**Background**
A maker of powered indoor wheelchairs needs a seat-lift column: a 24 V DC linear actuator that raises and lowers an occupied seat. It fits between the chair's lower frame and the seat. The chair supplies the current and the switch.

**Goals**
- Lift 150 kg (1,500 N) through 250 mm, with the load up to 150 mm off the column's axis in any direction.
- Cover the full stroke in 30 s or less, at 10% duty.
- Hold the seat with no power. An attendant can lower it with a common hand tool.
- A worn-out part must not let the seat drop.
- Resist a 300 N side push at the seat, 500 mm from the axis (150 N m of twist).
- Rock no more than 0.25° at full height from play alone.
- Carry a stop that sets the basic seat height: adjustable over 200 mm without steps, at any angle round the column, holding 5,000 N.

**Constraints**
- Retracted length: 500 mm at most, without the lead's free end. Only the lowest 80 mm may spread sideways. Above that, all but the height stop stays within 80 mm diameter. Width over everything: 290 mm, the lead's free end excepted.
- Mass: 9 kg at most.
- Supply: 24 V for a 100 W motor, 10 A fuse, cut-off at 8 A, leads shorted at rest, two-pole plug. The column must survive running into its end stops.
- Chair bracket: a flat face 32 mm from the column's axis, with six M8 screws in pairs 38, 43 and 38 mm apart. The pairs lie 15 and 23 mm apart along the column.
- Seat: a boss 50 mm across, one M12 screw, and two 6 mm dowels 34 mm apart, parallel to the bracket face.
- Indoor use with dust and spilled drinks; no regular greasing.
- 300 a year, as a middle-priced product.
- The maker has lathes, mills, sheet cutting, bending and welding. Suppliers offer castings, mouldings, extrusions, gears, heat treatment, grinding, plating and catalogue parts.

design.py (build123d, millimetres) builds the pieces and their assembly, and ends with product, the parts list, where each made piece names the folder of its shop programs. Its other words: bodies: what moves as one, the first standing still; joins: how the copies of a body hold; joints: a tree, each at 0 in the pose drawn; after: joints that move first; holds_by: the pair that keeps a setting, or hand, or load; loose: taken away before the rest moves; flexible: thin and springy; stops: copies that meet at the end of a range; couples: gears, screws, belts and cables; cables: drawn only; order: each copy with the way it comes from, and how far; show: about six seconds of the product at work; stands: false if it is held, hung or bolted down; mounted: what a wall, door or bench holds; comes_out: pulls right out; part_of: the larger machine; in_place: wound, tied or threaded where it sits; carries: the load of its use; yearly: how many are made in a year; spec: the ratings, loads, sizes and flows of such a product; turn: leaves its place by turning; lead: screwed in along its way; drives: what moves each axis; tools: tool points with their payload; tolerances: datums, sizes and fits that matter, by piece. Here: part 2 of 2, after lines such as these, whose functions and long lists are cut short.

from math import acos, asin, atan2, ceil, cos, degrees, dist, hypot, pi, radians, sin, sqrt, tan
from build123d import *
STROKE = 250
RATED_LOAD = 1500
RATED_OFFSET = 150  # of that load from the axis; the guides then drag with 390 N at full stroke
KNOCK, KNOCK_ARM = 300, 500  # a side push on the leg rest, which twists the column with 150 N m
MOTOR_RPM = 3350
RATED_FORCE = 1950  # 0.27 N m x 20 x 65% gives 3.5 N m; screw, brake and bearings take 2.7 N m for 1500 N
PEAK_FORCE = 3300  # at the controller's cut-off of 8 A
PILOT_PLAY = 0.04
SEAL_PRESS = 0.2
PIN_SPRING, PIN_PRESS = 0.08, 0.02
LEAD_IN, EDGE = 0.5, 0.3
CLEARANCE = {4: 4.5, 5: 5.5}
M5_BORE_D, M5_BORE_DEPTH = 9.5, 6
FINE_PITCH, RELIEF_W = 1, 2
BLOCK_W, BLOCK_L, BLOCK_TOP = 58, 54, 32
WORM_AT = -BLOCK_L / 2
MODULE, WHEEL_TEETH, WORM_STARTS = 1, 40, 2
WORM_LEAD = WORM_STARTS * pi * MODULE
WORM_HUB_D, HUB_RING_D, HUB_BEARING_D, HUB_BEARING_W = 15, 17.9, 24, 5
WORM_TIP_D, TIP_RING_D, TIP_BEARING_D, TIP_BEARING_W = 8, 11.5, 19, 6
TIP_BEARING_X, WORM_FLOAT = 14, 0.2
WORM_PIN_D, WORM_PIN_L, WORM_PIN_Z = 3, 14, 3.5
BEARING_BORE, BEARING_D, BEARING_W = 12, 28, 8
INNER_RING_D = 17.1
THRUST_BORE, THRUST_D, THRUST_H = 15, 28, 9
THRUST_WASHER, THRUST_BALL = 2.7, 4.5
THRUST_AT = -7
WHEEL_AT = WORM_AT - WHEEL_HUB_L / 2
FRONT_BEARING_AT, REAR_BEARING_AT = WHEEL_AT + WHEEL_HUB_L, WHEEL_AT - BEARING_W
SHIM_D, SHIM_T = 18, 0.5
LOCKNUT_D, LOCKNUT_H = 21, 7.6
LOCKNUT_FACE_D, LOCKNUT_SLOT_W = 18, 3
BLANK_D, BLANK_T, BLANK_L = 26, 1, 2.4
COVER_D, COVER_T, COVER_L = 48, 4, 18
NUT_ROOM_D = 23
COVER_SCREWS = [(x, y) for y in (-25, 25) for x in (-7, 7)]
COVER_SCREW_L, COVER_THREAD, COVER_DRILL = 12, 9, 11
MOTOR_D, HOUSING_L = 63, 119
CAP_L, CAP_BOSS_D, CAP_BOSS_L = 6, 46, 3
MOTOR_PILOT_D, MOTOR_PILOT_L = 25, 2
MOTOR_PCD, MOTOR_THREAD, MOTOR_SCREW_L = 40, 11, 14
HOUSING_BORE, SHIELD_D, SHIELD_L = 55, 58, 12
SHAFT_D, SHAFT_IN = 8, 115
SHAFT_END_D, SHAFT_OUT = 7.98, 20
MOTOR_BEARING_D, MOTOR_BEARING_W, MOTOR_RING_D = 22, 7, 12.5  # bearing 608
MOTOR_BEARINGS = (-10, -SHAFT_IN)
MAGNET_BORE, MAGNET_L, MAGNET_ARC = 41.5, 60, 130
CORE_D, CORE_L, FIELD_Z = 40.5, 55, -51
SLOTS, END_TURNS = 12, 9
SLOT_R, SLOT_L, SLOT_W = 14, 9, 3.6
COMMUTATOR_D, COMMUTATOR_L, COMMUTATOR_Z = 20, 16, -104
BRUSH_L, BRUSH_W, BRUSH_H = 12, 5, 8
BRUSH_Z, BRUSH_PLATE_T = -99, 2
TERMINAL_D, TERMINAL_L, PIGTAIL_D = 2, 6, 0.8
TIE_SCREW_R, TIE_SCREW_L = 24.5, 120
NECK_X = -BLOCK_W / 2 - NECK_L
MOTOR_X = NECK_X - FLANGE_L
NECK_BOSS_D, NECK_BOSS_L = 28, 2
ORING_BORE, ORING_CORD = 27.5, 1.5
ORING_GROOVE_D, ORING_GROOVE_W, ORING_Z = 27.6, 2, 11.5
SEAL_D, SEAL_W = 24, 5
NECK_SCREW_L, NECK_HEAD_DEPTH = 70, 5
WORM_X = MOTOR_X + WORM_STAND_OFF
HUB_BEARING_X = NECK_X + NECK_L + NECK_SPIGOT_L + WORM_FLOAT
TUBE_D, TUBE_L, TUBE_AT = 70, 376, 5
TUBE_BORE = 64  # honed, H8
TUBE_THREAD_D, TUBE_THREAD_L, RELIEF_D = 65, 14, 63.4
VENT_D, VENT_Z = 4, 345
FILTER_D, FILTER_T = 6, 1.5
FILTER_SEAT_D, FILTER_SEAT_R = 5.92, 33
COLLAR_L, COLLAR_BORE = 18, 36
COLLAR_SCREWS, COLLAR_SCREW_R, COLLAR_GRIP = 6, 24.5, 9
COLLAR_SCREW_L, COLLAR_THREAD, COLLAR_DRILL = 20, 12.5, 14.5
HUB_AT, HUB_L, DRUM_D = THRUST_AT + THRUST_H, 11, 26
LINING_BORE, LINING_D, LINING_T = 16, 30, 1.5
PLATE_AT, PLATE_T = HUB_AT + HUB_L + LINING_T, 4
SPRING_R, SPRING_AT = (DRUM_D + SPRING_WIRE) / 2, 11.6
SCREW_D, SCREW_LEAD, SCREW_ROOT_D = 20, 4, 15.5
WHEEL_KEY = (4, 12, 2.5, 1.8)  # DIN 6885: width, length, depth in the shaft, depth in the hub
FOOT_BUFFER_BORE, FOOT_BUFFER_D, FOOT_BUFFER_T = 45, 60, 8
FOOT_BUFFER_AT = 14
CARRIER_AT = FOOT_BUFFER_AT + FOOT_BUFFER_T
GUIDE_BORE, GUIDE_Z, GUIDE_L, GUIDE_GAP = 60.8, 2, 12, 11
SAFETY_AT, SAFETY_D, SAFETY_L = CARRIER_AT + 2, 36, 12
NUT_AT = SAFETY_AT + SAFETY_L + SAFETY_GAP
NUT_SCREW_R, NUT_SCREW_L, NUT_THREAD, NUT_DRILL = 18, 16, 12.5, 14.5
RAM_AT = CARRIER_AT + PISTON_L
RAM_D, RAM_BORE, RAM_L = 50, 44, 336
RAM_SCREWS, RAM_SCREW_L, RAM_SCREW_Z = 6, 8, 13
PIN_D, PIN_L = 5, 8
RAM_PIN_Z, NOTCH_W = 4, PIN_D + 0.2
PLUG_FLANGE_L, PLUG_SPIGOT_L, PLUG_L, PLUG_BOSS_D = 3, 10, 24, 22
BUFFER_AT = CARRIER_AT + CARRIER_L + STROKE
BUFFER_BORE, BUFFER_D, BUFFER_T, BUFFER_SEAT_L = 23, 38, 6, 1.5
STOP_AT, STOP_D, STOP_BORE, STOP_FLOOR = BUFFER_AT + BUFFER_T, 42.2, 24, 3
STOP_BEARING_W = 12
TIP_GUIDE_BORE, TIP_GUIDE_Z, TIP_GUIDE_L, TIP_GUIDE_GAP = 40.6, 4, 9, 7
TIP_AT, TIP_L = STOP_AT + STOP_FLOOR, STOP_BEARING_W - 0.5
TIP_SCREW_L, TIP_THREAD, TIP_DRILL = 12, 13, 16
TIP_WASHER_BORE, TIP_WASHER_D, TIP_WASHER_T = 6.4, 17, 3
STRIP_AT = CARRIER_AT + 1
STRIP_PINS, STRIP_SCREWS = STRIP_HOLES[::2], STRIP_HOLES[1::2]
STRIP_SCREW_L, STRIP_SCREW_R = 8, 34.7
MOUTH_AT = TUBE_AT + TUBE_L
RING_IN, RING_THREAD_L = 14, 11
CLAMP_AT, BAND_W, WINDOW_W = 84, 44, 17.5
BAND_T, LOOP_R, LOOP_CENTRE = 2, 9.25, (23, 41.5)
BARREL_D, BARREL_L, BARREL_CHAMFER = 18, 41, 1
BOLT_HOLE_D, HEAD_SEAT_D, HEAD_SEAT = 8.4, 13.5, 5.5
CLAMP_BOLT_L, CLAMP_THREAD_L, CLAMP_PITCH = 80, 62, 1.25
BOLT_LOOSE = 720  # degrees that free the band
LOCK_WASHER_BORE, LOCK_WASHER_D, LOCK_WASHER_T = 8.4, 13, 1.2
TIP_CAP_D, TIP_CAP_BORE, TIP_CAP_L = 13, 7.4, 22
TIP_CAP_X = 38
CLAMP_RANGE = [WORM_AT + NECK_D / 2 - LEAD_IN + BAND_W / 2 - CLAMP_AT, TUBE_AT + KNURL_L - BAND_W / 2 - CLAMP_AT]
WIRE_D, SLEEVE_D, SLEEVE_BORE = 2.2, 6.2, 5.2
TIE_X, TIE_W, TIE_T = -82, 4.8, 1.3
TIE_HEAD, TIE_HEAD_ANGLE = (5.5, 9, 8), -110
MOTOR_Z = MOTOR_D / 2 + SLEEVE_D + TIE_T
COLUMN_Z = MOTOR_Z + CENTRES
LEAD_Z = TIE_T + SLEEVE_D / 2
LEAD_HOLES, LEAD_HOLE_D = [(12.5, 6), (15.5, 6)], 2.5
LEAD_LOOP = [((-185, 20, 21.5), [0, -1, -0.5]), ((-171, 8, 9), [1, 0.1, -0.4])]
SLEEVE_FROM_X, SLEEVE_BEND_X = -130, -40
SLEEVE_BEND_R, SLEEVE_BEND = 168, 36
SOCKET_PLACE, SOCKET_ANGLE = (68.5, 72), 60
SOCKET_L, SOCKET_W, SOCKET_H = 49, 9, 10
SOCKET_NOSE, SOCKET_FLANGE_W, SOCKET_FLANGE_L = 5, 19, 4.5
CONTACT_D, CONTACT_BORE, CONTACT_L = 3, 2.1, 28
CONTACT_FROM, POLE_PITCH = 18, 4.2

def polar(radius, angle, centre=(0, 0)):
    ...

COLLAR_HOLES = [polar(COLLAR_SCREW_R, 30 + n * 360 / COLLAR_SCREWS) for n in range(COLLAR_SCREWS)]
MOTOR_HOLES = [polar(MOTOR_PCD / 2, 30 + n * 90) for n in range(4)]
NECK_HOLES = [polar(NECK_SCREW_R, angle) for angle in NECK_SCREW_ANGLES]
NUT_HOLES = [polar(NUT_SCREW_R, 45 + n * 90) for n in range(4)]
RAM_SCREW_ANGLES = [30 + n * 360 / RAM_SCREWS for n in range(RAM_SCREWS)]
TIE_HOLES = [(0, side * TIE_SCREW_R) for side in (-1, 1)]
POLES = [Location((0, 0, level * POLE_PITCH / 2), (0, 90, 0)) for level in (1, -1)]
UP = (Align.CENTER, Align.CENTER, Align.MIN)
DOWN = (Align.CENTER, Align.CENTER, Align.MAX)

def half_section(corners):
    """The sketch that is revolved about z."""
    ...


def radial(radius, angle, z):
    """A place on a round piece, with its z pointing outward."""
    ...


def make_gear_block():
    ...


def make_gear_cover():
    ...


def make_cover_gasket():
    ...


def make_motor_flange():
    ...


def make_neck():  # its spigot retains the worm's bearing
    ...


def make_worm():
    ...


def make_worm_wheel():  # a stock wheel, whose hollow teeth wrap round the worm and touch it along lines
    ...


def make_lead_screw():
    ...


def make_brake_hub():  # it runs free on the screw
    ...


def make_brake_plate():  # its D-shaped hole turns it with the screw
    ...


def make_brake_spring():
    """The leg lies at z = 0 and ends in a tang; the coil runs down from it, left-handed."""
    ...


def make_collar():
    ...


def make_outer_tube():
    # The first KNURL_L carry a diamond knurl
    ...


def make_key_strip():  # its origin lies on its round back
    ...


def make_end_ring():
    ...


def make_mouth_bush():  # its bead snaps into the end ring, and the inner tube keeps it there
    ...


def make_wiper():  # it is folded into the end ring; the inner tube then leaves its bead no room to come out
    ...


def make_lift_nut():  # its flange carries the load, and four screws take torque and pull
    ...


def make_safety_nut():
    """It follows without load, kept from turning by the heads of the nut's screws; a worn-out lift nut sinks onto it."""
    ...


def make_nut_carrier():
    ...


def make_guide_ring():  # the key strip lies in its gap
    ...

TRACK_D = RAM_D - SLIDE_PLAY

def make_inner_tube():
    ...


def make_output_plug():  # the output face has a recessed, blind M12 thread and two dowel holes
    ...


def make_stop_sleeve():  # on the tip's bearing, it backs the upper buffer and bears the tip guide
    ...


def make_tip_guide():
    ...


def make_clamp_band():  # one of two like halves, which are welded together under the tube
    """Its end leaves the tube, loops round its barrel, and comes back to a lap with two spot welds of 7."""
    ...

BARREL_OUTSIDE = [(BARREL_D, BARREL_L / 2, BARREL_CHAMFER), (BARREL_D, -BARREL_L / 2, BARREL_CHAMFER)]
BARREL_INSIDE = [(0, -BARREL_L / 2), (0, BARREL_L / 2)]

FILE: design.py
def make_plain_barrel():
    with BuildPart() as barrel:
        revolve(half_section(BARREL_OUTSIDE + BARREL_INSIDE), Axis.Z)
        with Locations(Location((-BARREL_D / 2, 0, 0), (0, -90, 0))):
            CounterBoreHole(BOLT_HOLE_D / 2, HEAD_SEAT_D / 2, BARREL_D / 2 - HEAD_SEAT)
    return barrel.part


def make_tapped_barrel():
    with BuildPart() as barrel:
        revolve(half_section(BARREL_OUTSIDE + BARREL_INSIDE), Axis.Z)
        with Locations(Plane.YZ):
            Hole(8 / 2)
    return barrel.part


# The bought motor; its origin is the middle of its front face

REAR_SHIELD_Z = SHIELD_L - HOUSING_L
CAP_END = -HOUSING_L - CAP_L


def make_motor_housing():
    with BuildPart() as housing:
        revolve(half_section([(MOTOR_D, 0, LEAD_IN), (MOTOR_D, -HOUSING_L, EDGE), (SHIELD_D, -HOUSING_L), (SHIELD_D, REAR_SHIELD_Z),
                              (HOUSING_BORE, REAR_SHIELD_Z), (HOUSING_BORE, -SHIELD_L), (SHIELD_D, -SHIELD_L), (SHIELD_D, 0)]), Axis.Z)
    return housing.part


def make_front_shield():
    seat, pilot = MOTOR_BEARINGS[0] + MOTOR_BEARING_W, MOTOR_PILOT_D - PILOT_PLAY
    with BuildPart() as shield:
        revolve(half_section([(pilot, MOTOR_PILOT_L, EDGE), (pilot, 0), (SHIELD_D, 0), (SHIELD_D, -SHIELD_L), (MOTOR_BEARING_D, -SHIELD_L),
                              (MOTOR_BEARING_D, seat), (MOTOR_BEARING_D - 4, seat), (MOTOR_BEARING_D - 4, MOTOR_PILOT_L)]), Axis.Z)
        with Locations(*MOTOR_HOLES):
            Hole(5 / 2, MOTOR_THREAD)
        with Locations(*TIE_HOLES):
            Hole(4 / 2)
    return shield.part


def make_rear_shield():
    with BuildPart() as shield:
        with Locations((0, 0, REAR_SHIELD_Z)):
            Cylinder(SHIELD_D / 2, SHIELD_L, align=DOWN)
            Hole(MOTOR_BEARING_D / 2, REAR_SHIELD_Z - MOTOR_BEARINGS[1] + SHIM_T)
            Hole(MOTOR_BEARING_D / 2 - 3, SHIELD_L - 2)
            with Locations(*TIE_HOLES):
                Hole(CLEARANCE[4] / 2)
            with Locations(*LEAD_HOLES):
                Hole(LEAD_HOLE_D / 2)
    return shield.part


def make_rear_cap():
    with BuildPart() as cap:
        revolve(half_section([(0, -HOUSING_L - 3), (CAP_BOSS_D - 6, -HOUSING_L - 3), (CAP_BOSS_D - 6, -HOUSING_L), (MOTOR_D, -HOUSING_L, EDGE), (MOTOR_D, CAP_END, 0.8),
                              (CAP_BOSS_D, CAP_END), (CAP_BOSS_D, CAP_END - CAP_BOSS_L, LEAD_IN), (0, CAP_END - CAP_BOSS_L)]), Axis.Z)
        with Locations(-Plane.XY.offset(CAP_END)), Locations(*TIE_HOLES):
            CounterBoreHole(CLEARANCE[4] / 2, 4, CAP_L / 2)
        with Locations((0, 0, CAP_END)), Locations(*LEAD_HOLES):
            Hole(LEAD_HOLE_D / 2)
    return cap.part


def make_magnet():
    with BuildPart() as magnet:
        with BuildSketch(Plane.XZ.rotated((0, 0, -MAGNET_ARC / 2))), Locations((MAGNET_BORE / 2, FIELD_Z)):
            Rectangle((HOUSING_BORE - MAGNET_BORE) / 2, MAGNET_L, align=(Align.MIN, Align.CENTER))
        revolve(axis=Axis.Z, revolution_arc=MAGNET_ARC)
    return magnet.part


def armature_slots():
    with BuildSketch(Plane.XY.offset(FIELD_Z)) as slots, PolarLocations(SLOT_R, SLOTS):
        SlotOverall(SLOT_L, SLOT_W)
    return slots.sketch


def make_motor_rotor():  # the slotted core on its shaft
    with BuildPart() as rotor:
        with BuildSketch(Plane.XY.offset(FIELD_Z)):
            Circle(CORE_D / 2)
            with PolarLocations(CORE_D / 2, SLOTS):
                Rectangle(SLOT_L, SLOT_W / 2, mode=Mode.SUBTRACT)
        extrude(amount=CORE_L / 2, both=True)
        extrude(armature_slots(), CORE_L / 2, both=True, mode=Mode.SUBTRACT)
        revolve(half_section([(0, SHAFT_OUT), (SHAFT_END_D, SHAFT_OUT, LEAD_IN), (SHAFT_END_D, 0), (SHAFT_D, 0), (SHAFT_D, MOTOR_BEARINGS[0]),
                              (SHAFT_D + 2, MOTOR_BEARINGS[0]), (SHAFT_D + 2, MOTOR_BEARINGS[1] + MOTOR_BEARING_W),
                              (SHAFT_D, MOTOR_BEARINGS[1] + MOTOR_BEARING_W), (SHAFT_D, -SHAFT_IN), (0, -SHAFT_IN)]), Axis.Z)
        with Locations(Location((0, 0, WORM_X + WORM_PIN_Z - MOTOR_X), (90, 0, 0))):
            Hole(WORM_PIN_D / 2)
    return rotor.part


def make_winding():
    with BuildPart() as winding:
        with BuildSketch(Plane.XZ), Locations(*[(SLOT_R - 1, FIELD_Z + side * (CORE_L + END_TURNS) / 2) for side in (-1, 1)]):
            RectangleRounded(SLOT_L + 4, END_TURNS, 3)
        revolve(axis=Axis.Z)
        extrude(armature_slots(), (CORE_L + END_TURNS) / 2, both=True)
    return winding.part


def make_commutator():
    with BuildPart() as commutator:
        with BuildSketch(Plane.XY.offset(COMMUTATOR_Z)):
            Circle(COMMUTATOR_D / 2)
            Circle(SHAFT_D / 2 + 1, mode=Mode.SUBTRACT)
            with PolarLocations(COMMUTATOR_D / 2, SLOTS, 180 / SLOTS):
                Rectangle(2, 0.5, mode=Mode.SUBTRACT)
        extrude(amount=COMMUTATOR_L)
    return commutator.part


def make_brush_plate():
    face = REAR_SHIELD_Z + BRUSH_PLATE_T
    with BuildPart() as plate:
        with Locations((0, 0, REAR_SHIELD_Z)):
            add(make_washer(COMMUTATOR_D + 2, HOUSING_BORE - 0.2, BRUSH_PLATE_T))
        with PolarLocations((COMMUTATOR_D + BRUSH_L) / 2, 2):
            with Locations((0, 0, face)):
                Box(BRUSH_L - 3, BRUSH_W + 3, BRUSH_H + 4, align=UP)
            with Locations((0, 0, BRUSH_Z)):
                Box(BRUSH_L, BRUSH_W + 0.1, BRUSH_H + 0.1, mode=Mode.SUBTRACT)
            with Locations((BRUSH_L / 2 - 2, BRUSH_L, face)):
                Cylinder(2, BRUSH_H + 2, align=UP)
        with Locations((0, 0, face)), Locations(*TIE_HOLES):
            Hole(CLEARANCE[4] / 2)
        with Locations((0, 0, face)), Locations(*LEAD_HOLES):
            Hole(TERMINAL_D / 2)
    return plate.part


def make_brush():
    with BuildPart() as brush:
        with Locations((COMMUTATOR_D / 2 + BRUSH_L, 0, BRUSH_Z)):
            Box(BRUSH_L + 1, BRUSH_W, BRUSH_H, align=(Align.MAX, Align.CENTER, Align.CENTER))
        Hole(COMMUTATOR_D / 2 + 0.02)
    return brush.part


def make_brush_spring():  # a torsion spring on its post, whose leg presses the brush in
    heel = COMMUTATOR_D / 2 + BRUSH_L
    with BuildPart() as spring:
        with Locations((heel - 2, BRUSH_L, BRUSH_Z - 2)):
            add(make_washer(4, 5.4, 4))
        with Locations(Location((heel + 0.3, BRUSH_L, BRUSH_Z), (90, 0, 0))):
            Cylinder(0.3, BRUSH_L + 1, align=UP)
    return spring.part


# Standard parts and other bought pieces

def make_washer(bore, outside, thickness):
    with BuildPart() as washer:
        Cylinder(outside / 2, thickness, align=UP)
        Hole(bore / 2)
    return washer.part


def make_outer_ring(inner_ring_d, outside, width):
    """A ball bearing's outer ring with its balls and shields."""
    with BuildPart() as ring:
        revolve(half_section([(outside, 0), (outside, width), (outside - 5, width), (outside - 5, width - EDGE), (inner_ring_d + 0.1, width - EDGE),
                              (inner_ring_d + 0.1, EDGE), (outside - 5, EDGE), (outside - 5, 0)]), Axis.Z)
    return ring.part


THRUST_R = (THRUST_BORE + THRUST_D) / 4


def make_thrust_race():  # the housing washer of the 51102 with its cage, and the circling balls as one ring
    with BuildPart() as race:
        add(make_washer(THRUST_BORE + 1, THRUST_D, THRUST_WASHER))
        with Locations((0, 0, THRUST_H / 2 - 0.5)):
            add(make_washer(THRUST_BORE + 1, THRUST_D - 1, 1))
        with Locations((0, 0, THRUST_H / 2)):
            Torus(THRUST_R, THRUST_BALL / 2)
    return race.part


def make_thrust_washer():
    with BuildPart() as washer:
        with Locations((0, 0, THRUST_H - THRUST_WASHER)):
            add(make_washer(THRUST_BORE, THRUST_D, THRUST_WASHER))
        with Locations((0, 0, THRUST_H / 2)):
            Torus(THRUST_R, THRUST_BALL / 2 + 0.02, mode=Mode.SUBTRACT)
    return washer.part


def make_cap_screw(size, length):
    head, key = {4: (7, 3), 5: (8.5, 4), 6: (10, 5), 8: (13, 6)}[size]
    with BuildPart() as screw:
        revolve(half_section([(0, size), (head, size, size / 10), (head, 0), (size, 0), (size, -length, LEAD_IN), (0, -length)]), Axis.Z)
        with BuildSketch(Plane.XY.offset(size)):
            RegularPolygon(key / 2, 6, major_radius=False)
        extrude(amount=-0.55 * size, mode=Mode.SUBTRACT)
    return screw.part


def make_countersunk_screw(size, length):
    with BuildPart() as screw:
        revolve(half_section([(0, 0), (2.24 * size, 0), (size, -0.62 * size), (size, -length, size / 10), (0, -length)]), Axis.Z)
        with BuildSketch():
            RegularPolygon((size + 1) / 4, 6, major_radius=False)
        extrude(amount=-0.44 * size, mode=Mode.SUBTRACT)
    return screw.part


def make_locknut():
    with BuildPart() as nut:
        revolve(half_section([(BEARING_BORE, 0), (LOCKNUT_D, 0, 1), (LOCKNUT_D, LOCKNUT_H - 1), (LOCKNUT_FACE_D, LOCKNUT_H), (BEARING_BORE, LOCKNUT_H)]), Axis.Z)
        with PolarLocations(LOCKNUT_FACE_D / 2, 4):
            Box(LOCKNUT_SLOT_W, LOCKNUT_SLOT_W, LOCKNUT_H, align=(Align.MIN, Align.CENTER, Align.MIN), mode=Mode.SUBTRACT)
    return nut.part


def make_pin(d, length):
    with BuildPart() as pin:
        Cylinder(d / 2, length, align=UP)
        chamfer(pin.edges().filter_by(GeomType.CIRCLE), d / 10)
    return pin.part


def make_spring_pin(d, length):
    with BuildPart() as pin:
        add(make_pin(d + PIN_SPRING, length))
        Hole(0.3 * d)
        Box(d, 0.2, length, align=(Align.MIN, Align.CENTER, Align.MIN), mode=Mode.SUBTRACT)
    return pin.part


def make_key(key):
    width, length, _, _ = key
    with BuildPart() as feather:
        with BuildSketch(Plane.YZ):
            SlotOverall(length, width, rotation=90)
        extrude(amount=width)
    return feather.part


def make_cover_plug():
    with BuildPart() as plug:
        revolve(half_section([(0, -BLANK_T), (BLANK_D, -BLANK_T, LEAD_IN), (BLANK_D, 0), (NUT_ROOM_D + 2 * SEAL_PRESS, 0),
                              (NUT_ROOM_D + 2 * SEAL_PRESS, BLANK_L, LEAD_IN), (NUT_ROOM_D - 3, BLANK_L), (NUT_ROOM_D - 3, LEAD_IN), (0, LEAD_IN)]), Axis.Z)
    return plug.part


def make_breather():
    with BuildPart() as disc:
        Cylinder(FILTER_D / 2, FILTER_T, align=UP)
        chamfer(disc.edges().sort_by(Axis.Z)[0], EDGE)
    return disc.part


def make_o_ring():
    with BuildPart() as ring:
        Torus((ORING_BORE + ORING_CORD) / 2, ORING_CORD / 2)
    return ring.part


def make_shaft_seal():
    with BuildPart() as seal:
        revolve(half_section([(SEAL_D + SEAL_PRESS, 0), (SEAL_D + SEAL_PRESS, SEAL_W, LEAD_IN), (SEAL_D - 2.4, SEAL_W), (SEAL_D - 2.4, 1.2),
                              (WORM_HUB_D + 3, 1.2), (WORM_HUB_D + 2, SEAL_W - 1),
                              (WORM_HUB_D - SEAL_PRESS, SEAL_W - 1), (WORM_HUB_D - SEAL_PRESS, SEAL_W - 1.5), (WORM_HUB_D + 1, 0)]), Axis.Z)
    return seal.part


def make_tip_cap():
    with BuildPart() as cap:
        Cylinder(TIP_CAP_D / 2, TIP_CAP_L - TIP_CAP_D / 2, align=UP)
        fillet(cap.edges().sort_by(Axis.Z)[0], 1)
        with Locations((0, 0, TIP_CAP_L - TIP_CAP_D / 2)):
            Sphere(TIP_CAP_D / 2)
        Hole(TIP_CAP_BORE / 2, TIP_CAP_L - TIP_CAP_D / 2)
    return cap.part


def make_cable_tie():
    """It goes round the motor and the lead under it; +x points to the lead."""
    reach = (MOTOR_D + SLEEVE_D) / 2
    touch = degrees(acos((MOTOR_D - SLEEVE_D) / 2 / reach))
    with BuildPart() as tie:
        with BuildSketch():
            for grown, mode in ((TIE_T, Mode.ADD), (0, Mode.SUBTRACT)):
                with BuildLine():
                    on_motor = CenterArc((0, 0), MOTOR_D / 2 + grown, touch, 360 - 2 * touch)
                    on_lead = CenterArc((reach, 0), SLEEVE_D / 2 + grown, -touch, 2 * touch)
                    Line(on_motor @ 1, on_lead @ 0)
                    Line(on_lead @ 1, on_motor @ 0)
                make_face(mode=mode)
        extrude(amount=TIE_W / 2, both=True)
        with BuildPart() as head:
            with PolarLocations(MOTOR_D / 2 + 0.1, 1, TIE_HEAD_ANGLE):
                Box(*TIE_HEAD, align=(Align.MIN, Align.CENTER, Align.CENTER))
            fillet(head.edges(), 0.8)
    return tie.part


def make_lead_sleeve():
    with BuildPart() as sleeve:
        with BuildLine():
            run = Line((0, 0), (SLEEVE_BEND_X - SLEEVE_FROM_X, 0))
            JernArc(run @ 1, run % 1, SLEEVE_BEND_R, SLEEVE_BEND)
        with BuildSketch(Plane.YZ):
            Circle(SLEEVE_D / 2)
            Circle(SLEEVE_BORE / 2, mode=Mode.SUBTRACT)
        sweep()
    return sleeve.part


def make_connector():
    """Two poles, one over the other; the wires enter at x = 0."""
    along = (Align.MIN, Align.CENTER, Align.CENTER)
    with BuildPart() as plug:
        Box(SOCKET_L - SOCKET_NOSE, SOCKET_W, SOCKET_H, align=along)
        Box(SOCKET_FLANGE_L, SOCKET_FLANGE_W, SOCKET_H, align=along)
        fillet(plug.edges(), 1.2)
        with BuildSketch(), Locations((SOCKET_L - SOCKET_W, 0)):
            SlotOverall(2 * SOCKET_W, SOCKET_W - 2)
        extrude(amount=SOCKET_H / 2 - 1, both=True)
        with Locations((SOCKET_FLANGE_L + 1, 0, SOCKET_H / 2)):  # the window of the contacts' catches
            Box(5, 4, 2, align=along, mode=Mode.SUBTRACT)
        with BuildSketch(), Locations((SOCKET_L - 2 * SOCKET_NOSE - 1, -SOCKET_W / 2)):  # the rib that keys it
            Trapezoid(12, 2, 45, rotation=180)
        extrude(amount=2, both=True)
        with Locations(*POLES):
            Hole(CONTACT_D / 2)
    return plug.part


def make_contact():
    with BuildPart() as contact:
        Cylinder(CONTACT_D / 2, CONTACT_L, align=UP)
        with Locations((0, 0, CONTACT_L)):
            Hole(CONTACT_BORE / 2, CONTACT_L / 2)
    return contact.part


# Places

def on_column(at, x=0.0, up=0.0):
    return Location((x, -at, COLUMN_Z + up), (90, 0, 0))


def on_motor(x, across=(0, 0)):
    return Location((x, -WORM_AT, MOTOR_Z), (0, 90, 0)) * Pos(*across)


OVER = Rot(180, 0, 0)
BARREL_X, BARREL_UP = LOOP_CENTRE[0] - LOOP_R + BARREL_D / 2, LOOP_CENTRE[1]  # the bolt draws each barrel against its loop
BOLT_X = -BARREL_X - HEAD_SEAT - LOCK_WASHER_T
MOTOR = on_motor(MOTOR_X)
SOCKET = Location((*SOCKET_PLACE, SOCKET_H / 2), (0, 0, SOCKET_ANGLE))

if __name__ == "__main__":
    inner_ring, outer_ring = make_washer(BEARING_BORE, INNER_RING_D, BEARING_W), make_outer_ring(INNER_RING_D, BEARING_D, BEARING_W)
    motor_inner_ring, motor_outer_ring = make_washer(SHAFT_D, MOTOR_RING_D, MOTOR_BEARING_W), make_outer_ring(MOTOR_RING_D, MOTOR_BEARING_D, MOTOR_BEARING_W)
    cover_screw, strip_screw, ram_screw = (make_countersunk_screw(4, length) for length in (COVER_SCREW_L, STRIP_SCREW_L, RAM_SCREW_L))
    collar_screw, motor_screw, neck_screw = (make_cap_screw(5, length) for length in (COLLAR_SCREW_L, MOTOR_SCREW_L, NECK_SCREW_L))
    grooved_pin, nut_screw = make_pin(PIN_D + PIN_PRESS, PIN_L), make_cap_screw(4, NUT_SCREW_L)
    magnet, brush, brush_spring, tie_screw = make_magnet(), make_brush(), make_brush_spring(), make_cap_screw(4, TIE_SCREW_L)
    terminal, contact, band = make_pin(TERMINAL_D, TERMINAL_L), make_contact(), make_clamp_band()
    assembly = Compound(children=[
        on_column(0) * make_gear_block(),  # Gear block-1
        on_column(-BLOCK_L) * make_gear_cover(),  # Gear cover-1
        on_column(COVER_T - BLOCK_L) * make_cover_gasket(),  # Cover gasket-1
        *[on_column(-BLOCK_L, *at) * OVER * cover_screw for at in COVER_SCREWS],  # Cover screw
        on_column(-BLOCK_L) * make_cover_plug(),  # Cover plug-1
        on_column(REAR_BEARING_AT) * outer_ring,  # Bearing outer ring-1
        on_column(REAR_BEARING_AT) * inner_ring,  # Bearing inner ring-1
        on_column(FRONT_BEARING_AT) * make_outer_ring(INNER_RING_D, BEARING_D, BEARING_W),  # Pull bearing outer ring-1
        on_column(FRONT_BEARING_AT) * make_washer(BEARING_BORE, INNER_RING_D, BEARING_W),  # Pull bearing inner ring-1
        on_column(THRUST_AT) * make_thrust_race(),  # Thrust bearing race-1
        on_column(THRUST_AT) * make_thrust_washer(),  # Thrust bearing washer-1
        on_column(0) * make_lead_screw(),  # Lead screw-1
        on_column(WHEEL_AT) * make_worm_wheel(),  # Worm wheel-1
        on_column(WORM_AT, BEARING_BORE / 2 - WHEEL_KEY[2]) * make_key(WHEEL_KEY),  # Wheel key-1
        on_column(REAR_BEARING_AT - SHIM_T) * make_washer(BEARING_BORE + 0.1, SHIM_D, SHIM_T),  # Shim-1
        on_column(REAR_BEARING_AT - SHIM_T - LOCKNUT_H) * make_locknut(),  # Locknut-1
        on_column(HUB_AT) * make_brake_hub(),  # Brake hub-1
        on_column(HUB_AT + HUB_L) * make_washer(LINING_BORE, LINING_D, LINING_T),  # Brake washer-1
        on_column(PLATE_AT) * make_brake_plate(),  # Brake plate-1
        on_column(SPRING_AT) * make_brake_spring(),  # Brake spring-1
        on_column(FOOT_BUFFER_AT) * make_washer(FOOT_BUFFER_BORE, FOOT_BUFFER_D, FOOT_BUFFER_T),  # Foot buffer-1
        on_column(BUFFER_AT) * make_washer(BUFFER_BORE, BUFFER_D, BUFFER_T),  # Stop buffer-1
        on_column(STOP_AT) * make_stop_sleeve(),  # Stop sleeve-1
        on_column(TIP_AT) * make_outer_ring(INNER_RING_D, BEARING_D, STOP_BEARING_W),  # Stop bearing outer ring-1
        on_column(TIP_AT) * make_washer(BEARING_BORE, INNER_RING_D, STOP_BEARING_W),  # Stop bearing inner ring-1
        on_column(STOP_AT + TIP_GUIDE_Z) * make_tip_guide(),  # Tip guide-1
        on_column(TIP_AT + STOP_BEARING_W) * make_washer(TIP_WASHER_BORE, TIP_WASHER_D, TIP_WASHER_T),  # Tip washer-1
        on_column(TIP_AT + STOP_BEARING_W + TIP_WASHER_T) * make_cap_screw(6, TIP_SCREW_L),  # Tip screw-1
        on_column(0) * make_collar(),  # Collar-1
        *[on_column(COLLAR_GRIP, *at) * collar_screw for at in COLLAR_HOLES],  # Collar screw
        on_column(TUBE_AT) * make_outer_tube(),  # Outer tube-1
        on_column(TUBE_AT + VENT_Z, 0, -FILTER_SEAT_R) * Rot(90, 0, 0) * make_breather(),  # Breather-1
        on_column(STRIP_AT, 0, -TUBE_BORE / 2) * make_key_strip(),  # Key strip-1
        *[on_column(STRIP_AT) * radial(STRIP_SCREW_R, -90, z) * strip_screw for z in STRIP_SCREWS],  # Strip screw
        *[on_column(STRIP_AT) * radial(STRIP_SCREW_R - PIN_L, -90, z) * grooved_pin for z in STRIP_PINS],  # Strip pin
        on_column(MOUTH_AT) * make_end_ring(),  # End ring-1
        on_column(MOUTH_AT - RING_IN) * make_mouth_bush(),  # Mouth bush-1
        on_column(MOUTH_AT) * make_wiper(),  # Wiper-1
        on_column(NUT_AT) * make_lift_nut(),  # Lift nut-1
        *[on_column(NUT_AT, *at) * OVER * nut_screw for at in NUT_HOLES],  # Nut screw
        on_column(SAFETY_AT) * make_safety_nut(),  # Safety nut-1
        on_column(CARRIER_AT) * make_nut_carrier(),  # Nut carrier-1
        on_column(CARRIER_AT + GUIDE_Z) * make_guide_ring(),  # Guide ring-1
        on_column(RAM_AT) * make_inner_tube(),  # Inner tube-1
        on_column(RAM_AT) * radial(RAM_D / 2 - PIN_L, 0, RAM_PIN_Z) * make_pin(PIN_D + PIN_PRESS, PIN_L),  # Carrier pin-1
        *[on_column(RAM_AT) * radial(TRACK_D / 2, angle, RAM_SCREW_Z) * ram_screw for angle in RAM_SCREW_ANGLES],  # Carrier screw
        on_column(RAM_AT + RAM_L) * make_output_plug(),  # Output plug-1
        on_motor(WORM_X) * make_worm(),  # Worm-1
        on_motor(WORM_X + WORM_PIN_Z, (0, WORM_PIN_L / 2)) * Rot(90, 0, 0) * make_spring_pin(WORM_PIN_D, WORM_PIN_L),  # Worm pin-1
        on_motor(TIP_BEARING_X) * make_outer_ring(TIP_RING_D, TIP_BEARING_D, TIP_BEARING_W),  # Worm tip bearing outer ring-1
        on_motor(TIP_BEARING_X) * make_washer(WORM_TIP_D, TIP_RING_D, TIP_BEARING_W),  # Worm tip bearing inner ring-1
        on_motor(HUB_BEARING_X) * make_outer_ring(HUB_RING_D, HUB_BEARING_D, HUB_BEARING_W),  # Worm hub bearing outer ring-1
        on_motor(HUB_BEARING_X) * make_washer(WORM_HUB_D, HUB_RING_D, HUB_BEARING_W),  # Worm hub bearing inner ring-1
        on_motor(NECK_X) * make_neck(),  # Neck-1
        on_motor(NECK_X + ORING_Z) * make_o_ring(),  # Neck O-ring-1
        on_motor(NECK_X - NECK_BOSS_L) * make_shaft_seal(),  # Shaft seal-1

        *[on_motor(BLOCK_W / 2 - NECK_HEAD_DEPTH, at) * neck_screw for at in NECK_HOLES],  # Neck screw
        MOTOR * make_motor_flange(),  # Motor flange-1
        *[on_motor(NECK_X - M5_BORE_DEPTH, at) * motor_screw for at in MOTOR_HOLES],  # Flange screw
        MOTOR * make_motor_housing(),  # Motor housing-1
        MOTOR * make_front_shield(),  # Front shield-1
        MOTOR * make_rear_shield(),  # Rear shield-1
        MOTOR * make_rear_cap(),  # Rear cap-1
        *[MOTOR * Pos(*at, CAP_END + CAP_L / 2) * OVER * tie_screw for at in TIE_HOLES],  # Tie screw
        *[MOTOR * Rot(0, 0, turn) * magnet for turn in (0, 180)],  # Magnet
        *[MOTOR * Pos(0, 0, z) * motor_outer_ring for z in MOTOR_BEARINGS],  # Rotor bearing outer ring
        *[MOTOR * Pos(0, 0, z) * motor_inner_ring for z in MOTOR_BEARINGS],  # Rotor bearing inner ring
        MOTOR * Pos(0, 0, MOTOR_BEARINGS[1] - SHIM_T) * make_washer(MOTOR_BEARING_D - 6, MOTOR_BEARING_D - 0.4, SHIM_T),  # Wave washer-1
        MOTOR * make_motor_rotor(),  # Motor rotor-1
        MOTOR * make_winding(),  # Winding-1
        MOTOR * make_commutator(),  # Commutator-1
        MOTOR * make_brush_plate(),  # Brush plate-1
        *[MOTOR * Rot(0, 0, turn) * brush for turn in (0, 180)],  # Brush
        *[MOTOR * Rot(0, 0, turn) * brush_spring for turn in (0, 180)],  # Brush spring
        *[MOTOR * Pos(*at, REAR_SHIELD_Z) * terminal for at in LEAD_HOLES],  # Motor terminal
        Location((SLEEVE_FROM_X, -WORM_AT, LEAD_Z)) * make_lead_sleeve(),  # Lead sleeve-1
        on_motor(TIE_X) * make_cable_tie(),  # Cable tie-1
        SOCKET * make_connector(),  # Connector-1
        *[SOCKET * pole * Pos(0, 0, CONTACT_FROM) * contact for pole in POLES],  # Crimp contact
        *[on_column(CLAMP_AT) * Rot(0, turn, 0) * band for turn in (0, 180)],  # Clamp band
        on_column(CLAMP_AT, -BARREL_X, BARREL_UP) * make_plain_barrel(),  # Plain barrel-1
        on_column(CLAMP_AT, BARREL_X, BARREL_UP) * make_tapped_barrel(),  # Tapped barrel-1
        on_column(CLAMP_AT, BOLT_X, BARREL_UP) * Rot(0, 90, 0) * make_washer(LOCK_WASHER_BORE, LOCK_WASHER_D, LOCK_WASHER_T),  # Lock washer-1
        on_column(CLAMP_AT, BOLT_X, BARREL_UP) * Rot(0, -90, 0) * make_cap_screw(8, CLAMP_BOLT_L),  # Clamp bolt-1
        on_column(CLAMP_AT, TIP_CAP_X, BARREL_UP) * Rot(0, 90, 0) * make_tip_cap(),  # Bolt cap-1
    ])


def copies(name, count):
    return [f"{name}-{n + 1}" for n in range(count)]


def spot(place):
    return [round(value, 2) for value in place.position]


def thread(male, d, pitch, start, end, at=(0, 0)):
    return {"male": male, "d": d, "pitch": pitch, "from": [*at, start], "to": [*at, end]}


def made(folder, material, finish, *threads):
    return {"folder": folder, "material": material, "finish": finish, **({"threads": list(threads)} if threads else {})}


def bought(name, finish, material, grams):
    return {"bought": name, "finish": finish, "material": material, "grams": grams}


def rings(bearing):
    return [f"{bearing} outer ring-1", f"{bearing} inner ring-1"]


def of_motor(finish, material, grams, **more):
    return {"bought": "brushed DC motor 63 x 125, 24 V 4.9 A 100 W 3350 rpm", "finish": finish, "material": material, "grams": grams, **more}


def core(hole, level):
    """One core of the lead, from its terminal through cap and sleeve to its pole; level is 1 for the upper one and -1 for the lower."""
    y, z = -WORM_AT, LEAD_Z + level * (WIRE_D / 2 + 0.1)
    bend_centre = (SLEEVE_BEND_X, y + SLEEVE_BEND_R)
    way = [*[(spot(MOTOR * Pos(*hole, along)), [-1, 0, 0]) for along in (REAR_SHIELD_Z, CAP_END - CAP_BOSS_L - 1)],
           *[([x, across, up + z - LEAD_Z], heading) for (x, across, up), heading in LEAD_LOOP],
           ([SLEEVE_FROM_X, y, z], [1, 0, 0]),
           *[([*polar(SLEEVE_BEND_R, turn - 90, bend_centre), z], [*polar(1, turn), 0]) for turn in range(0, SLEEVE_BEND + 1, 12)],
           *[(spot(SOCKET * Pos(along, 0, level * POLE_PITCH / 2)), [*polar(1, SOCKET_ANGLE), 0]) for along in (0, CONTACT_FROM)]]
    return {"d": WIRE_D, "finish": "black plastic", "through": [["frame", at, heading] for at, heading in way]}


def pigtail(hole, side):
    """The copper braid from a terminal, over the brush guides, to the heel of its brush."""
    heel, top = side * (COMMUTATOR_D / 2 + BRUSH_L - PIGTAIL_D), BRUSH_Z + BRUSH_H / 2
    crest = ((hole[0] + heel) / 2, hole[1] / 2 if side > 0 else COMMUTATOR_D / 2 + BRUSH_W)
    way = [(Pos(*hole, REAR_SHIELD_Z + TERMINAL_L), [1, 0, 0]), (Pos(*crest, top + BRUSH_W), [0, -hole[1], hole[0] - heel]), (Pos(heel, 0, top), [-1, 0, 0])]
    return {"d": PIGTAIL_D, "finish": "copper", "through": [["frame", spot(MOTOR * at), heading] for at, heading in way]}


OUT, BACK, LEFT, RIGHT = [0, -1, 0], [0, 1, 0], [-1, 0, 0], [1, 0, 0]
ALUMINIUM, MILD_STEEL, TURNING_STEEL = "aluminium 6061-T6", "structural steel S355", "free-cutting steel 11SMnPb30"
CASE_STEEL, BRONZE, ACETAL = "case-hardening steel 16MnCr5", "phosphor bronze", "acetal (POM)"
ALLOY_STEEL = "alloy steel 42CrMo4"  # quenched and tempered as sold
HARD_ALUMINIUM = "aluminium 7075-T6"
GUIDE_PLASTIC = "PTFE"  # filled with 40% bronze, as guide rings are: greased, its friction is 0.08 at most
PULL_BEARING, STOP_BEARING = "angular contact ball bearing 7001 A, 12 x 28 x 8", "double-row ball bearing 3001-2RS, 12 x 28 x 12"
GROOVED_PIN = bought(f"grooved pin DIN 1473 {PIN_D} x {PIN_L}", "steel", "steel", 1.2)
MOTOR_FIXED = ["Motor housing-1", "Front shield-1", "Rear shield-1", "Rear cap-1", "Brush plate-1", "Wave washer-1",
               *[copy for name in ("Tie screw", "Magnet", "Rotor bearing outer ring", "Brush", "Brush spring", "Motor terminal") for copy in copies(name, 2)]]
MOTOR_TURNING = ["Motor rotor-1", "Winding-1", "Commutator-1", *copies("Rotor bearing inner ring", 2)]
BOLT_END = CLAMP_BOLT_L / CLAMP_PITCH * 360  # out of both barrels; it leaves its thread after 30 turns, and is then drawn out
WORM_RATIO = WHEEL_TEETH / WORM_STARTS
OUTPUT_AT = RAM_AT + RAM_L + PLUG_FLANGE_L
OUTPUT = spot(on_column(OUTPUT_AT))

product = {
    "name": "Seat-lift column, 24 V, with right-angle motor",
    "yearly": 300,
    "pieces": {
        "Gear block": made("gear_block", ALUMINIUM, "aluminium"),
        "Gear cover": made("gear_cover", ALUMINIUM, "aluminium"),
        "Cover gasket": made("cover_gasket", "card", "dark green plastic"),  # fibre gasket sheet
        "Motor flange": made("motor_flange", ALUMINIUM, "aluminium"),
        "Neck": made("neck", ALUMINIUM, "aluminium"),
        "Worm": made("worm", CASE_STEEL, "steel"),
        "Lead screw": made("lead_screw", "steel C45", "steel"),
        "Brake hub": made("brake_hub", CASE_STEEL, "steel"),
        "Brake plate": made("brake_plate", CASE_STEEL, "steel"),
        "Brake spring": made("brake_spring", "spring steel", "blackened steel"),
        "Collar": made("collar", HARD_ALUMINIUM, "aluminium", thread(True, TUBE_THREAD_D, FINE_PITCH, COLLAR_L, TUBE_AT + RELIEF_W)),
        "Outer tube": made("outer_tube", MILD_STEEL, "zinc steel", thread(False, TUBE_THREAD_D, FINE_PITCH, 0, TUBE_THREAD_L),
                           thread(False, TUBE_THREAD_D, FINE_PITCH, TUBE_L, TUBE_L - TUBE_THREAD_L)),
        "Key strip": made("key_strip", "steel C45", "steel"),
        "End ring": made("end_ring", TURNING_STEEL, "chrome", thread(True, TUBE_THREAD_D, FINE_PITCH, -RING_THREAD_L, -RELIEF_W)),
        "Mouth bush": made("mouth_bush", GUIDE_PLASTIC, "#6b5436 plastic"),
        "Wiper": made("wiper", "TPU", "black rubber"),
        "Lift nut": made("lift_nut", BRONZE, "bronze"),
        "Safety nut": made("safety_nut", "steel C45", "steel"),
        "Nut carrier": made("nut_carrier", HARD_ALUMINIUM, "aluminium"),
        "Guide ring": {**made("guide_ring", GUIDE_PLASTIC, "#6b5436 plastic"), "flexible": True},
        "Inner tube": made("inner_tube", MILD_STEEL, "chrome"),
        "Output plug": made("output_plug", MILD_STEEL, "chrome"),
        "Stop sleeve": made("stop_sleeve", ALUMINIUM, "aluminium"),
        "Tip guide": {**made("tip_guide", ACETAL, "white plastic"), "flexible": True},
        "Clamp band": made("clamp_band", MILD_STEEL, "blackened steel"),
        "Plain barrel": made("plain_barrel", ALLOY_STEEL, "blackened steel"),
        "Tapped barrel": made("tapped_barrel", ALLOY_STEEL, "blackened steel"),
        "Motor housing": of_motor("zinc steel", "steel", 600),
        "Front shield": of_motor("zinc", "zinc", 150, threads=[thread(False, 5, 0.8, 0, -MOTOR_THREAD, at) for at in MOTOR_HOLES]),
        "Rear shield": of_motor("zinc", "zinc", 150),
        "Rear cap": of_motor("#45474a plastic", "PA6", 18),
        "Tie screw": of_motor("zinc steel", "steel", 11),
        "Magnet": of_motor("dark grey plastic", "ferrite", 100),
        "Rotor bearing outer ring": of_motor("steel", "steel", 8),
        "Rotor bearing inner ring": of_motor("steel", "steel", 4),
        "Wave washer": of_motor("blackened steel", "spring steel", 0.6),
        "Motor rotor": of_motor("steel", "steel", 370),
        "Winding": of_motor("copper", "copper", 125),
        "Commutator": of_motor("copper", "copper", 24),
        "Brush plate": of_motor("#d8c25a plastic", "PA6-GF30", 9),
        "Brush": of_motor("dark grey plastic", "graphite", 2),
        "Brush spring": of_motor("steel", "spring steel", 0.5),
        "Motor terminal": of_motor("brass", "brass", 0.15),
        "Bearing outer ring": {"bought": "BEARING 6001"},
        "Bearing inner ring": {"bought": "BEARING 6001"},
        "Pull bearing outer ring": bought(PULL_BEARING, "steel", "steel", 14),
        "Pull bearing inner ring": bought(PULL_BEARING, "steel", "steel", 7),
        "Stop bearing outer ring": bought(STOP_BEARING, "steel", "steel", 21),
        "Stop bearing inner ring": bought(STOP_BEARING, "steel", "steel", 11),
        "Worm tip bearing outer ring": {"bought": "BEARING 698"},
        "Worm tip bearing inner ring": {"bought": "BEARING 698"},
        "Worm hub bearing outer ring": {"bought": "BEARING 6802"},
        "Worm hub bearing inner ring": {"bought": "BEARING 6802"},
        "Thrust bearing race": {"bought": "thrust ball bearing 51102, 15 x 28 x 9", "finish": "steel", "material": "steel", "grams": 15},
        "Thrust bearing washer": {"bought": "thrust ball bearing 51102, 15 x 28 x 9", "finish": "steel", "material": "steel", "grams": 8},
        "Worm wheel": bought("throated worm wheel, module 1, 40 teeth, for a two-start right-hand worm of 14, bore 12 H7 with keyway", "bronze", BRONZE, 92),
        "Wheel key": {"bought": "parallel key DIN 6885 A 4 x 4 x 12", "finish": "steel", "material": "steel", "grams": 1.4},
        "Brake washer": bought("PTFE-lined steel thrust washer 16 x 30 x 1.5", "#6b5436 plastic", "steel", 5),
        "Shim": {"bought": "shim washer DIN 988 12 x 18 x 0.5", "finish": "steel", "material": "steel", "grams": 0.5},
        "Locknut": {"bought": "self-locking slotted nut GUK M12x1, with nylon insert", "finish": "zinc steel", "material": "steel", "grams": 10,
                    "threads": [thread(False, BEARING_BORE, FINE_PITCH, 0, LOCKNUT_H)]},
        "Stop buffer": bought("polyurethane buffer ring 23 x 38 x 6, 85 Shore A", "#c98a2b rubber", "TPU", 5),
        "Foot buffer": bought("polyurethane buffer ring 45 x 60 x 8, 85 Shore A", "#c98a2b rubber", "TPU", 12),
        "Cover plug": bought("soft blanking plug for a hole of 23", "black rubber", "TPE", 1),
        "Breather": {"bought": "sintered bronze filter disc 6 x 1.5, 50 micron", "finish": "bronze", "material": "sintered bronze", "grams": 0.2},
        "Tip washer": {"bought": "hardened washer DIN 6340 6.4 x 17 x 3", "finish": "blackened steel", "material": "steel", "grams": 4.6},
        "Tip screw": {"bought": f"ISO4762 M6x{TIP_SCREW_L}"},
        "Cover screw": {"bought": f"ISO10642 M4x{COVER_SCREW_L}"},
        "Strip screw": {"bought": f"ISO10642 M4x{STRIP_SCREW_L}"},
        "Carrier screw": {"bought": f"ISO10642 M4x{RAM_SCREW_L}"},
        "Nut screw": {"bought": f"ISO4762 M4x{NUT_SCREW_L}"},
        "Collar screw": {"bought": f"ISO4762 M5x{COLLAR_SCREW_L}"},
        "Flange screw": {"bought": f"ISO4762 M5x{MOTOR_SCREW_L}"},
        "Neck screw": {"bought": f"ISO4762 M5x{NECK_SCREW_L}"},
        "Carrier pin": GROOVED_PIN,
        "Strip pin": GROOVED_PIN,
        "Worm pin": {"bought": "slotted spring pin ISO 8752 3 x 14", "finish": "blackened steel", "material": "spring steel", "grams": 0.5},
        "Neck O-ring": {"bought": f"ORING {ORING_BORE}x{ORING_CORD}"},
        "Shaft seal": {"bought": "radial lip seal 15 x 24 x 5", "finish": "black rubber", "material": "rubber NBR", "grams": 2},
        "Clamp bolt": {"bought": "socket-head clamp bolt M8 x 80, long thread, 8.8", "finish": "blackened steel", "material": "steel", "grams": 35,
                       "threads": [thread(True, 8, CLAMP_PITCH, CLAMP_THREAD_L - CLAMP_BOLT_L, -CLAMP_BOLT_L)]},
        "Lock washer": {"bought": "serrated safety washer 8.4 x 13 x 1.2", "finish": "blackened steel", "material": "spring steel", "grams": 0.7},
        "Bolt cap": {"bought": "soft thread cap for M8", "finish": "black rubber", "material": "TPE", "grams": 2},
        "Lead sleeve": {"bought": "PVC sleeve 5.2 x 0.5", "finish": "black plastic", "material": "PVC", "grams": 3, "flexible": True},
        "Cable tie": {"bought": "cable tie 4.8 x 300", "finish": "black plastic", "material": "PA6", "grams": 2, "flexible": True},
        "Connector": {"bought": "keyed 2-pole plug with crimp contacts, 24 V 15 A", "finish": "white plastic", "material": "PA6", "grams": 5},
        "Crimp contact": {"bought": "keyed 2-pole plug with crimp contacts, 24 V 15 A", "finish": "brass", "material": "brass", "grams": 1},
    },
    # With the strip screwed in, the tube's pilot holes guide the drill through it, and each pin hole is reamed 5 H7 through both in one pass
    "tolerances": {"together": [["Outer tube", "Key strip"]]},
    "bodies": {
        "frame": ["Gear block-1"],
        "slide": ["Inner tube-1", "Lift nut-1", "Safety nut-1", "Nut carrier-1", "Guide ring-1", "Output plug-1", "Carrier pin-1",
                  *copies("Nut screw", len(NUT_HOLES)), *copies("Carrier screw", RAM_SCREWS)],
        # Hub, brake washer and thrust washer turn with the screw as it lifts, and stand still as it lowers
        "screw": ["Lead screw-1", "Worm wheel-1", "Wheel key-1", "Shim-1", "Locknut-1", "Brake plate-1", "Brake washer-1", "Brake hub-1",
                  "Thrust bearing washer-1", "Tip washer-1", "Tip screw-1", "Bearing inner ring-1", "Pull bearing inner ring-1", "Stop bearing inner ring-1"],
        "stop": ["Stop sleeve-1", "Stop bearing outer ring-1", "Stop buffer-1", "Tip guide-1"],
        "rotor": [*MOTOR_TURNING, "Worm-1", "Worm pin-1", "Worm tip bearing inner ring-1", "Worm hub bearing inner ring-1"],
        "clamp": [*copies("Clamp band", 2), "Plain barrel-1", "Tapped barrel-1", "Lock washer-1"],
        "bolt": ["Clamp bolt-1"],
        "cap": ["Bolt cap-1"],
    },
    "joins": [
        ["Worm tip bearing outer ring-1", "Gear block-1", "press"],
        ["Pull bearing outer ring-1", "Gear block-1", "press"],
        ["Stop bearing outer ring-1", "Stop sleeve-1", "press"],
        ["Worm pin-1", "Motor rotor-1", "press"],
        ["Shaft seal-1", "Neck-1", "press"],
        ["Cover plug-1", "Gear cover-1", "press"],
        ["Foot buffer-1", "Collar-1", "press"],
        ["Stop buffer-1", "Stop sleeve-1", "press"],
        ["Carrier pin-1", "Nut carrier-1", "press"],
        *[[pin, "Key strip-1", "press"] for pin in copies("Strip pin", len(STRIP_PINS))],
        ["Guide ring-1", "Nut carrier-1", "snap"],
        ["Tip guide-1", "Stop sleeve-1", "snap"],
        ["Output plug-1", "Inner tube-1", "weld"],  # TIG, right round; then ground flush with the tube
        ["Mouth bush-1", "End ring-1", "snap"],
        ["Wiper-1", "End ring-1", "snap"],
        ["Breather-1", "Outer tube-1", "press"],
        ["Clamp band-1", "Clamp band-2", "weld"],  # TIG butt weld, right through
        ["Cable tie-1", "Motor housing-1", "tie"],
        ["Cable tie-1", "Lead sleeve-1", "tie"],
    ],
    "joints": [
        {"name": "lift", "type": "slide", "on": "frame", "moves": "slide", "at": OUTPUT, "axis": OUT, "range": [0, STROKE]},
        {"name": "screw", "type": "hinge", "on": "frame", "moves": "screw", "at": spot(on_column(WORM_AT)), "axis": OUT},
        {"name": "stop", "type": "hinge", "on": "screw", "moves": "stop", "at": spot(on_column(TIP_AT)), "axis": OUT},
        {"name": "motor", "type": "hinge", "on": "frame", "moves": "rotor", "at": spot(MOTOR), "axis": RIGHT},
        # The clamp is set between the motor's neck and the end of the knurl; beyond that it slides off
        {"name": "clamp", "type": "turn-slide", "on": "frame", "moves": "clamp", "at": spot(on_column(CLAMP_AT)), "axis": OUT,
         "range": {"slide": CLAMP_RANGE, "turn": [-180, 180]}, "after": {"bolt": BOLT_LOOSE}, "comes_out": True, "holds_by": ["Clamp band-1", "Outer tube-1"]},
        {"name": "bolt", "type": "screw", "on": "clamp", "moves": "bolt", "at": spot(on_column(CLAMP_AT, BARREL_X, BARREL_UP)), "axis": LEFT,
         "pitch": CLAMP_PITCH, "range": [0, BOLT_END], "comes_out": True},
        {"name": "cap", "type": "slide", "on": "bolt", "moves": "cap", "at": spot(on_column(CLAMP_AT, TIP_CAP_X, BARREL_UP)), "axis": RIGHT,
         "range": [0, CLAMP_BOLT_L], "loose": True},
    ],
    "stops": [
        {"joint": "lift", "at": 0, "between": ["Nut carrier-1", "Foot buffer-1"]},
        {"joint": "lift", "at": STROKE, "between": ["Nut carrier-1", "Stop buffer-1"]},
    ],
    "couples": [
        {"follows": "screw", "drive": "lift", "ratio": -360 / SCREW_LEAD, "between": ["Lead screw-1", "Lift nut-1"]},
        {"follows": "motor", "drive": "screw", "ratio": -WORM_RATIO, "between": ["Worm-1", "Worm wheel-1"]},
    ],
    "drives": [{"joint": "lift", "by": ["Motor housing-1", "Motor rotor-1"], "rated": RATED_FORCE, "peak": PEAK_FORCE,
                "speed": round(MOTOR_RPM / 60 / WORM_RATIO * SCREW_LEAD, 1), "brake": True}],
    # In the chair the column stands upright. Payload and slide ask 78% of the rated force, and 98% at the top with the load RATED_OFFSET off the axis.
    # The output face lies flush with the wiper: the chair's seat has a boss 50 across and 25 high, which clears it and leaves room for fingers
    "tools": [{"on": "Output plug-1", "at": OUTPUT, "payload_kg": 150}],
    # Rail: 24 V DC, 4.9 A rated, from the chair's lift output (10 A fuse, cut-off at 8 A, hold-to-run switch, leads shorted at rest).
    # Motor: two cores of 1.0 mm2 from the plug's contacts to its terminals, and a braid from each to its brush; their polarity sets the direction.
    # The load brake needs no current, and the column has no encoder, switch or board of its own: at each buffer the chair cuts off on current.
    "cables": [wire for hole, level in zip(LEAD_HOLES, (1, -1)) for wire in (core(hole, level), pigtail(hole, -level))],
    # Gears, screw, brake and guides are greased. Every fixing thread but those of locknut and clamp bolt takes thread locker.
    "order": [
        {"put": ["Gear block-1"]},
        {"put": rings("Worm tip bearing"), "from": LEFT, "travel": 60},
        {"put": rings("Pull bearing"), "from": BACK, "travel": 50},  # the thick side of its outer ring goes in first
        {"put": ["Thrust bearing race-1", "Thrust bearing washer-1"], "from": OUT, "travel": 15},
        {"put": ["Collar-1"], "from": OUT, "travel": 15},
        {"put": copies("Collar screw", COLLAR_SCREWS), "from": OUT, "travel": 35},
        {"put": ["Brake hub-1"], "from": OUT, "travel": 25},
        {"put": ["Brake spring-1"], "from": OUT, "travel": 25},  # the hub is turned the free way to open the coil
        {"put": ["Foot buffer-1"], "from": OUT, "travel": 10},
        {"group": "spindle", "steps": [
            {"put": ["Lead screw-1"]},
            {"put": ["Safety nut-1"], "from": OUT, "travel": 320, "lead": SCREW_LEAD, "at": OUTPUT},
            {"put": ["Lift nut-1"], "from": OUT, "travel": 308, "lead": SCREW_LEAD, "at": OUTPUT},
            {"group": "piston", "steps": [
                {"put": ["Nut carrier-1"]},
                {"put": ["Carrier pin-1"], "from": RIGHT, "travel": 20},
                {"put": ["Guide ring-1"], "from": BACK, "travel": 20}]},
            {"put": ["@piston"], "from": OUT, "travel": 325},
            {"put": copies("Nut screw", len(NUT_HOLES)), "from": BACK, "travel": 35},  # through the flutes that leave a gap of 1 to 2 between the nuts
            {"group": "stop", "steps": [
                {"put": ["Stop sleeve-1"]},
                {"put": rings("Stop bearing"), "from": OUT, "travel": 15},
                {"put": ["Tip guide-1"], "from": OUT, "travel": 15},
                {"put": ["Stop buffer-1"], "from": BACK, "travel": 5}]},
            {"put": ["@stop"], "from": OUT, "travel": 25},
            {"put": ["Tip washer-1"], "from": OUT, "travel": 10},
            {"put": ["Tip screw-1"], "from": OUT, "travel": 20},
            {"group": "ram", "steps": [{"put": ["Inner tube-1"]}, {"put": ["Output plug-1"], "from": OUT, "travel": 30}]},
            {"put": ["@ram"], "from": OUT, "travel": 310},
            *[{"put": [screw], "from": [polar(1, angle)[0], 0, polar(1, angle)[1]], "travel": 15}
              for screw, angle in zip(copies("Carrier screw", RAM_SCREWS), RAM_SCREW_ANGLES)],
            {"put": ["Brake plate-1"], "from": BACK, "travel": 75},
            {"put": ["Brake washer-1"], "from": BACK, "travel": 75}]},  # its lining faces the plate
        {"put": ["@spindle"], "from": OUT, "travel": 80},
        {"put": ["Wheel key-1"], "path": [[5, 0, 0], [0, 40, 0]]},
        {"put": ["Worm wheel-1"], "from": BACK, "travel": 40},
        {"put": rings("Bearing"), "from": BACK, "travel": 25},
        {"put": ["Shim-1"], "from": BACK, "travel": 20},
        {"put": ["Locknut-1"], "from": BACK, "travel": 20},  # set to 0.05 of end play
        {"put": ["Cover gasket-1"], "from": BACK, "travel": 10},
        {"put": ["Gear cover-1"], "from": BACK, "travel": 25},
        {"put": copies("Cover screw", len(COVER_SCREWS)), "from": BACK, "travel": 20},
        {"put": ["Cover plug-1"], "from": BACK, "travel": 10},
        {"group": "tube", "steps": [
            {"put": ["Outer tube-1"]},
            {"put": ["Breather-1"], "from": [0, 0, -1], "travel": 10},
            {"put": ["Key strip-1"], "from": BACK, "travel": 300},
            {"put": copies("Strip screw", len(STRIP_SCREWS)), "from": [0, 0, -1], "travel": 15},  # then the pin holes are reamed, deburred and washed out
            {"put": copies("Strip pin", len(STRIP_PINS)), "from": [0, 0, -1], "travel": 15}]},
        {"put": ["@tube"], "from": OUT, "travel": 390},  # slide and screw turn with it, as the worm is not yet in
        {"group": "mouth", "steps": [
            {"put": ["End ring-1"]},
            {"put": ["Mouth bush-1"], "from": BACK, "travel": 25},
            {"put": ["Wiper-1"], "from": OUT, "travel": 15}]},
        {"put": ["@mouth"], "from": OUT, "travel": 30},
        {"group": "worm", "steps": [{"put": ["Worm-1"]}, {"put": rings("Worm hub bearing"), "from": LEFT, "travel": 35}]},
        {"put": ["@worm"], "from": LEFT, "travel": 55, "lead": WORM_LEAD, "at": spot(MOTOR)},
        {"group": "neck", "steps": [
            {"put": ["Neck-1"]},
            {"put": ["Shaft seal-1"], "from": LEFT, "travel": 10},
            {"put": ["Neck O-ring-1"], "from": RIGHT, "travel": 10}]},
        {"put": ["@neck"], "from": LEFT, "travel": 30},
        {"group": "drive", "steps": [
            {"put": MOTOR_FIXED + MOTOR_TURNING},  # bought with its leads, and a cross hole in its shaft
            {"put": ["Worm pin-1"], "from": BACK, "travel": 45},
            {"put": ["Motor flange-1"], "from": RIGHT, "travel": 30},
            {"put": copies("Flange screw", len(MOTOR_HOLES)), "from": RIGHT, "travel": 25}]},
        {"put": ["@drive"], "from": LEFT, "travel": 30},
        {"put": copies("Neck screw", len(NECK_HOLES)), "from": RIGHT, "travel": 80},
        {"put": ["Lead sleeve-1"], "from": [0, 0, -1], "travel": 20},
        {"put": ["Cable tie-1"], "in_place": "tied"},
        {"put": ["Connector-1", *copies("Crimp contact", 2)], "from": RIGHT, "travel": 30},
        {"group": "band", "steps": [
            {"put": ["Clamp band-1"]},
            {"put": ["Clamp band-2"], "from": LEFT, "travel": 10},
            {"put": ["Plain barrel-1", "Tapped barrel-1"], "from": OUT, "travel": 50},
            {"put": ["Lock washer-1"], "from": LEFT, "travel": 20},
            {"put": ["Clamp bolt-1"], "from": LEFT, "travel": 95},
            {"put": ["Bolt cap-1"], "from": RIGHT, "travel": 20}]},
        {"put": ["@band"], "from": OUT, "travel": 335},
    ],
    "show": [
        {"move": {"bolt": BOLT_LOOSE}, "seconds": 0.5},
        {"move": {"clamp.slide": 60}, "seconds": 0.7},
        {"move": {"bolt": 0}, "seconds": 0.5},
        {"move": {"lift": STROKE}, "seconds": 2.5, "steady": True},
        {"move": {"lift": 0}, "seconds": 2.5, "steady": True},
    ],
    "carries": [{"on": ["Output plug-1"], "newtons": RATED_LOAD, "way": BACK}],
    "stands": False,
    "mounted": ["Gear block-1"],
    "part_of": "powered wheelchair",
    "spec": {
        "grams": 7000,
        "volts": 24,
        "watts": 100,
        "work": [{"drive": "lift", "by": "motor", "out": "lift", "travel": STROKE, "newtons": RATED_LOAD, "rated": RATED_FORCE}],
        "mates": [["Gear block-1", "M8"], ["Output plug-1", "M12"]],
        "loads": [{"on": "Output plug-1", "newtons": RATED_LOAD, "way": BACK, "at": OUTPUT},
                  {"on": "Output plug-1", "newtons": RATED_LOAD, "way": BACK, "at": spot(on_column(OUTPUT_AT, 0, RATED_OFFSET))},
                  {"on": "Output plug-1", "newtons": KNOCK, "way": RIGHT, "at": spot(on_column(OUTPUT_AT, 0, KNOCK_ARM))}],
    },
}
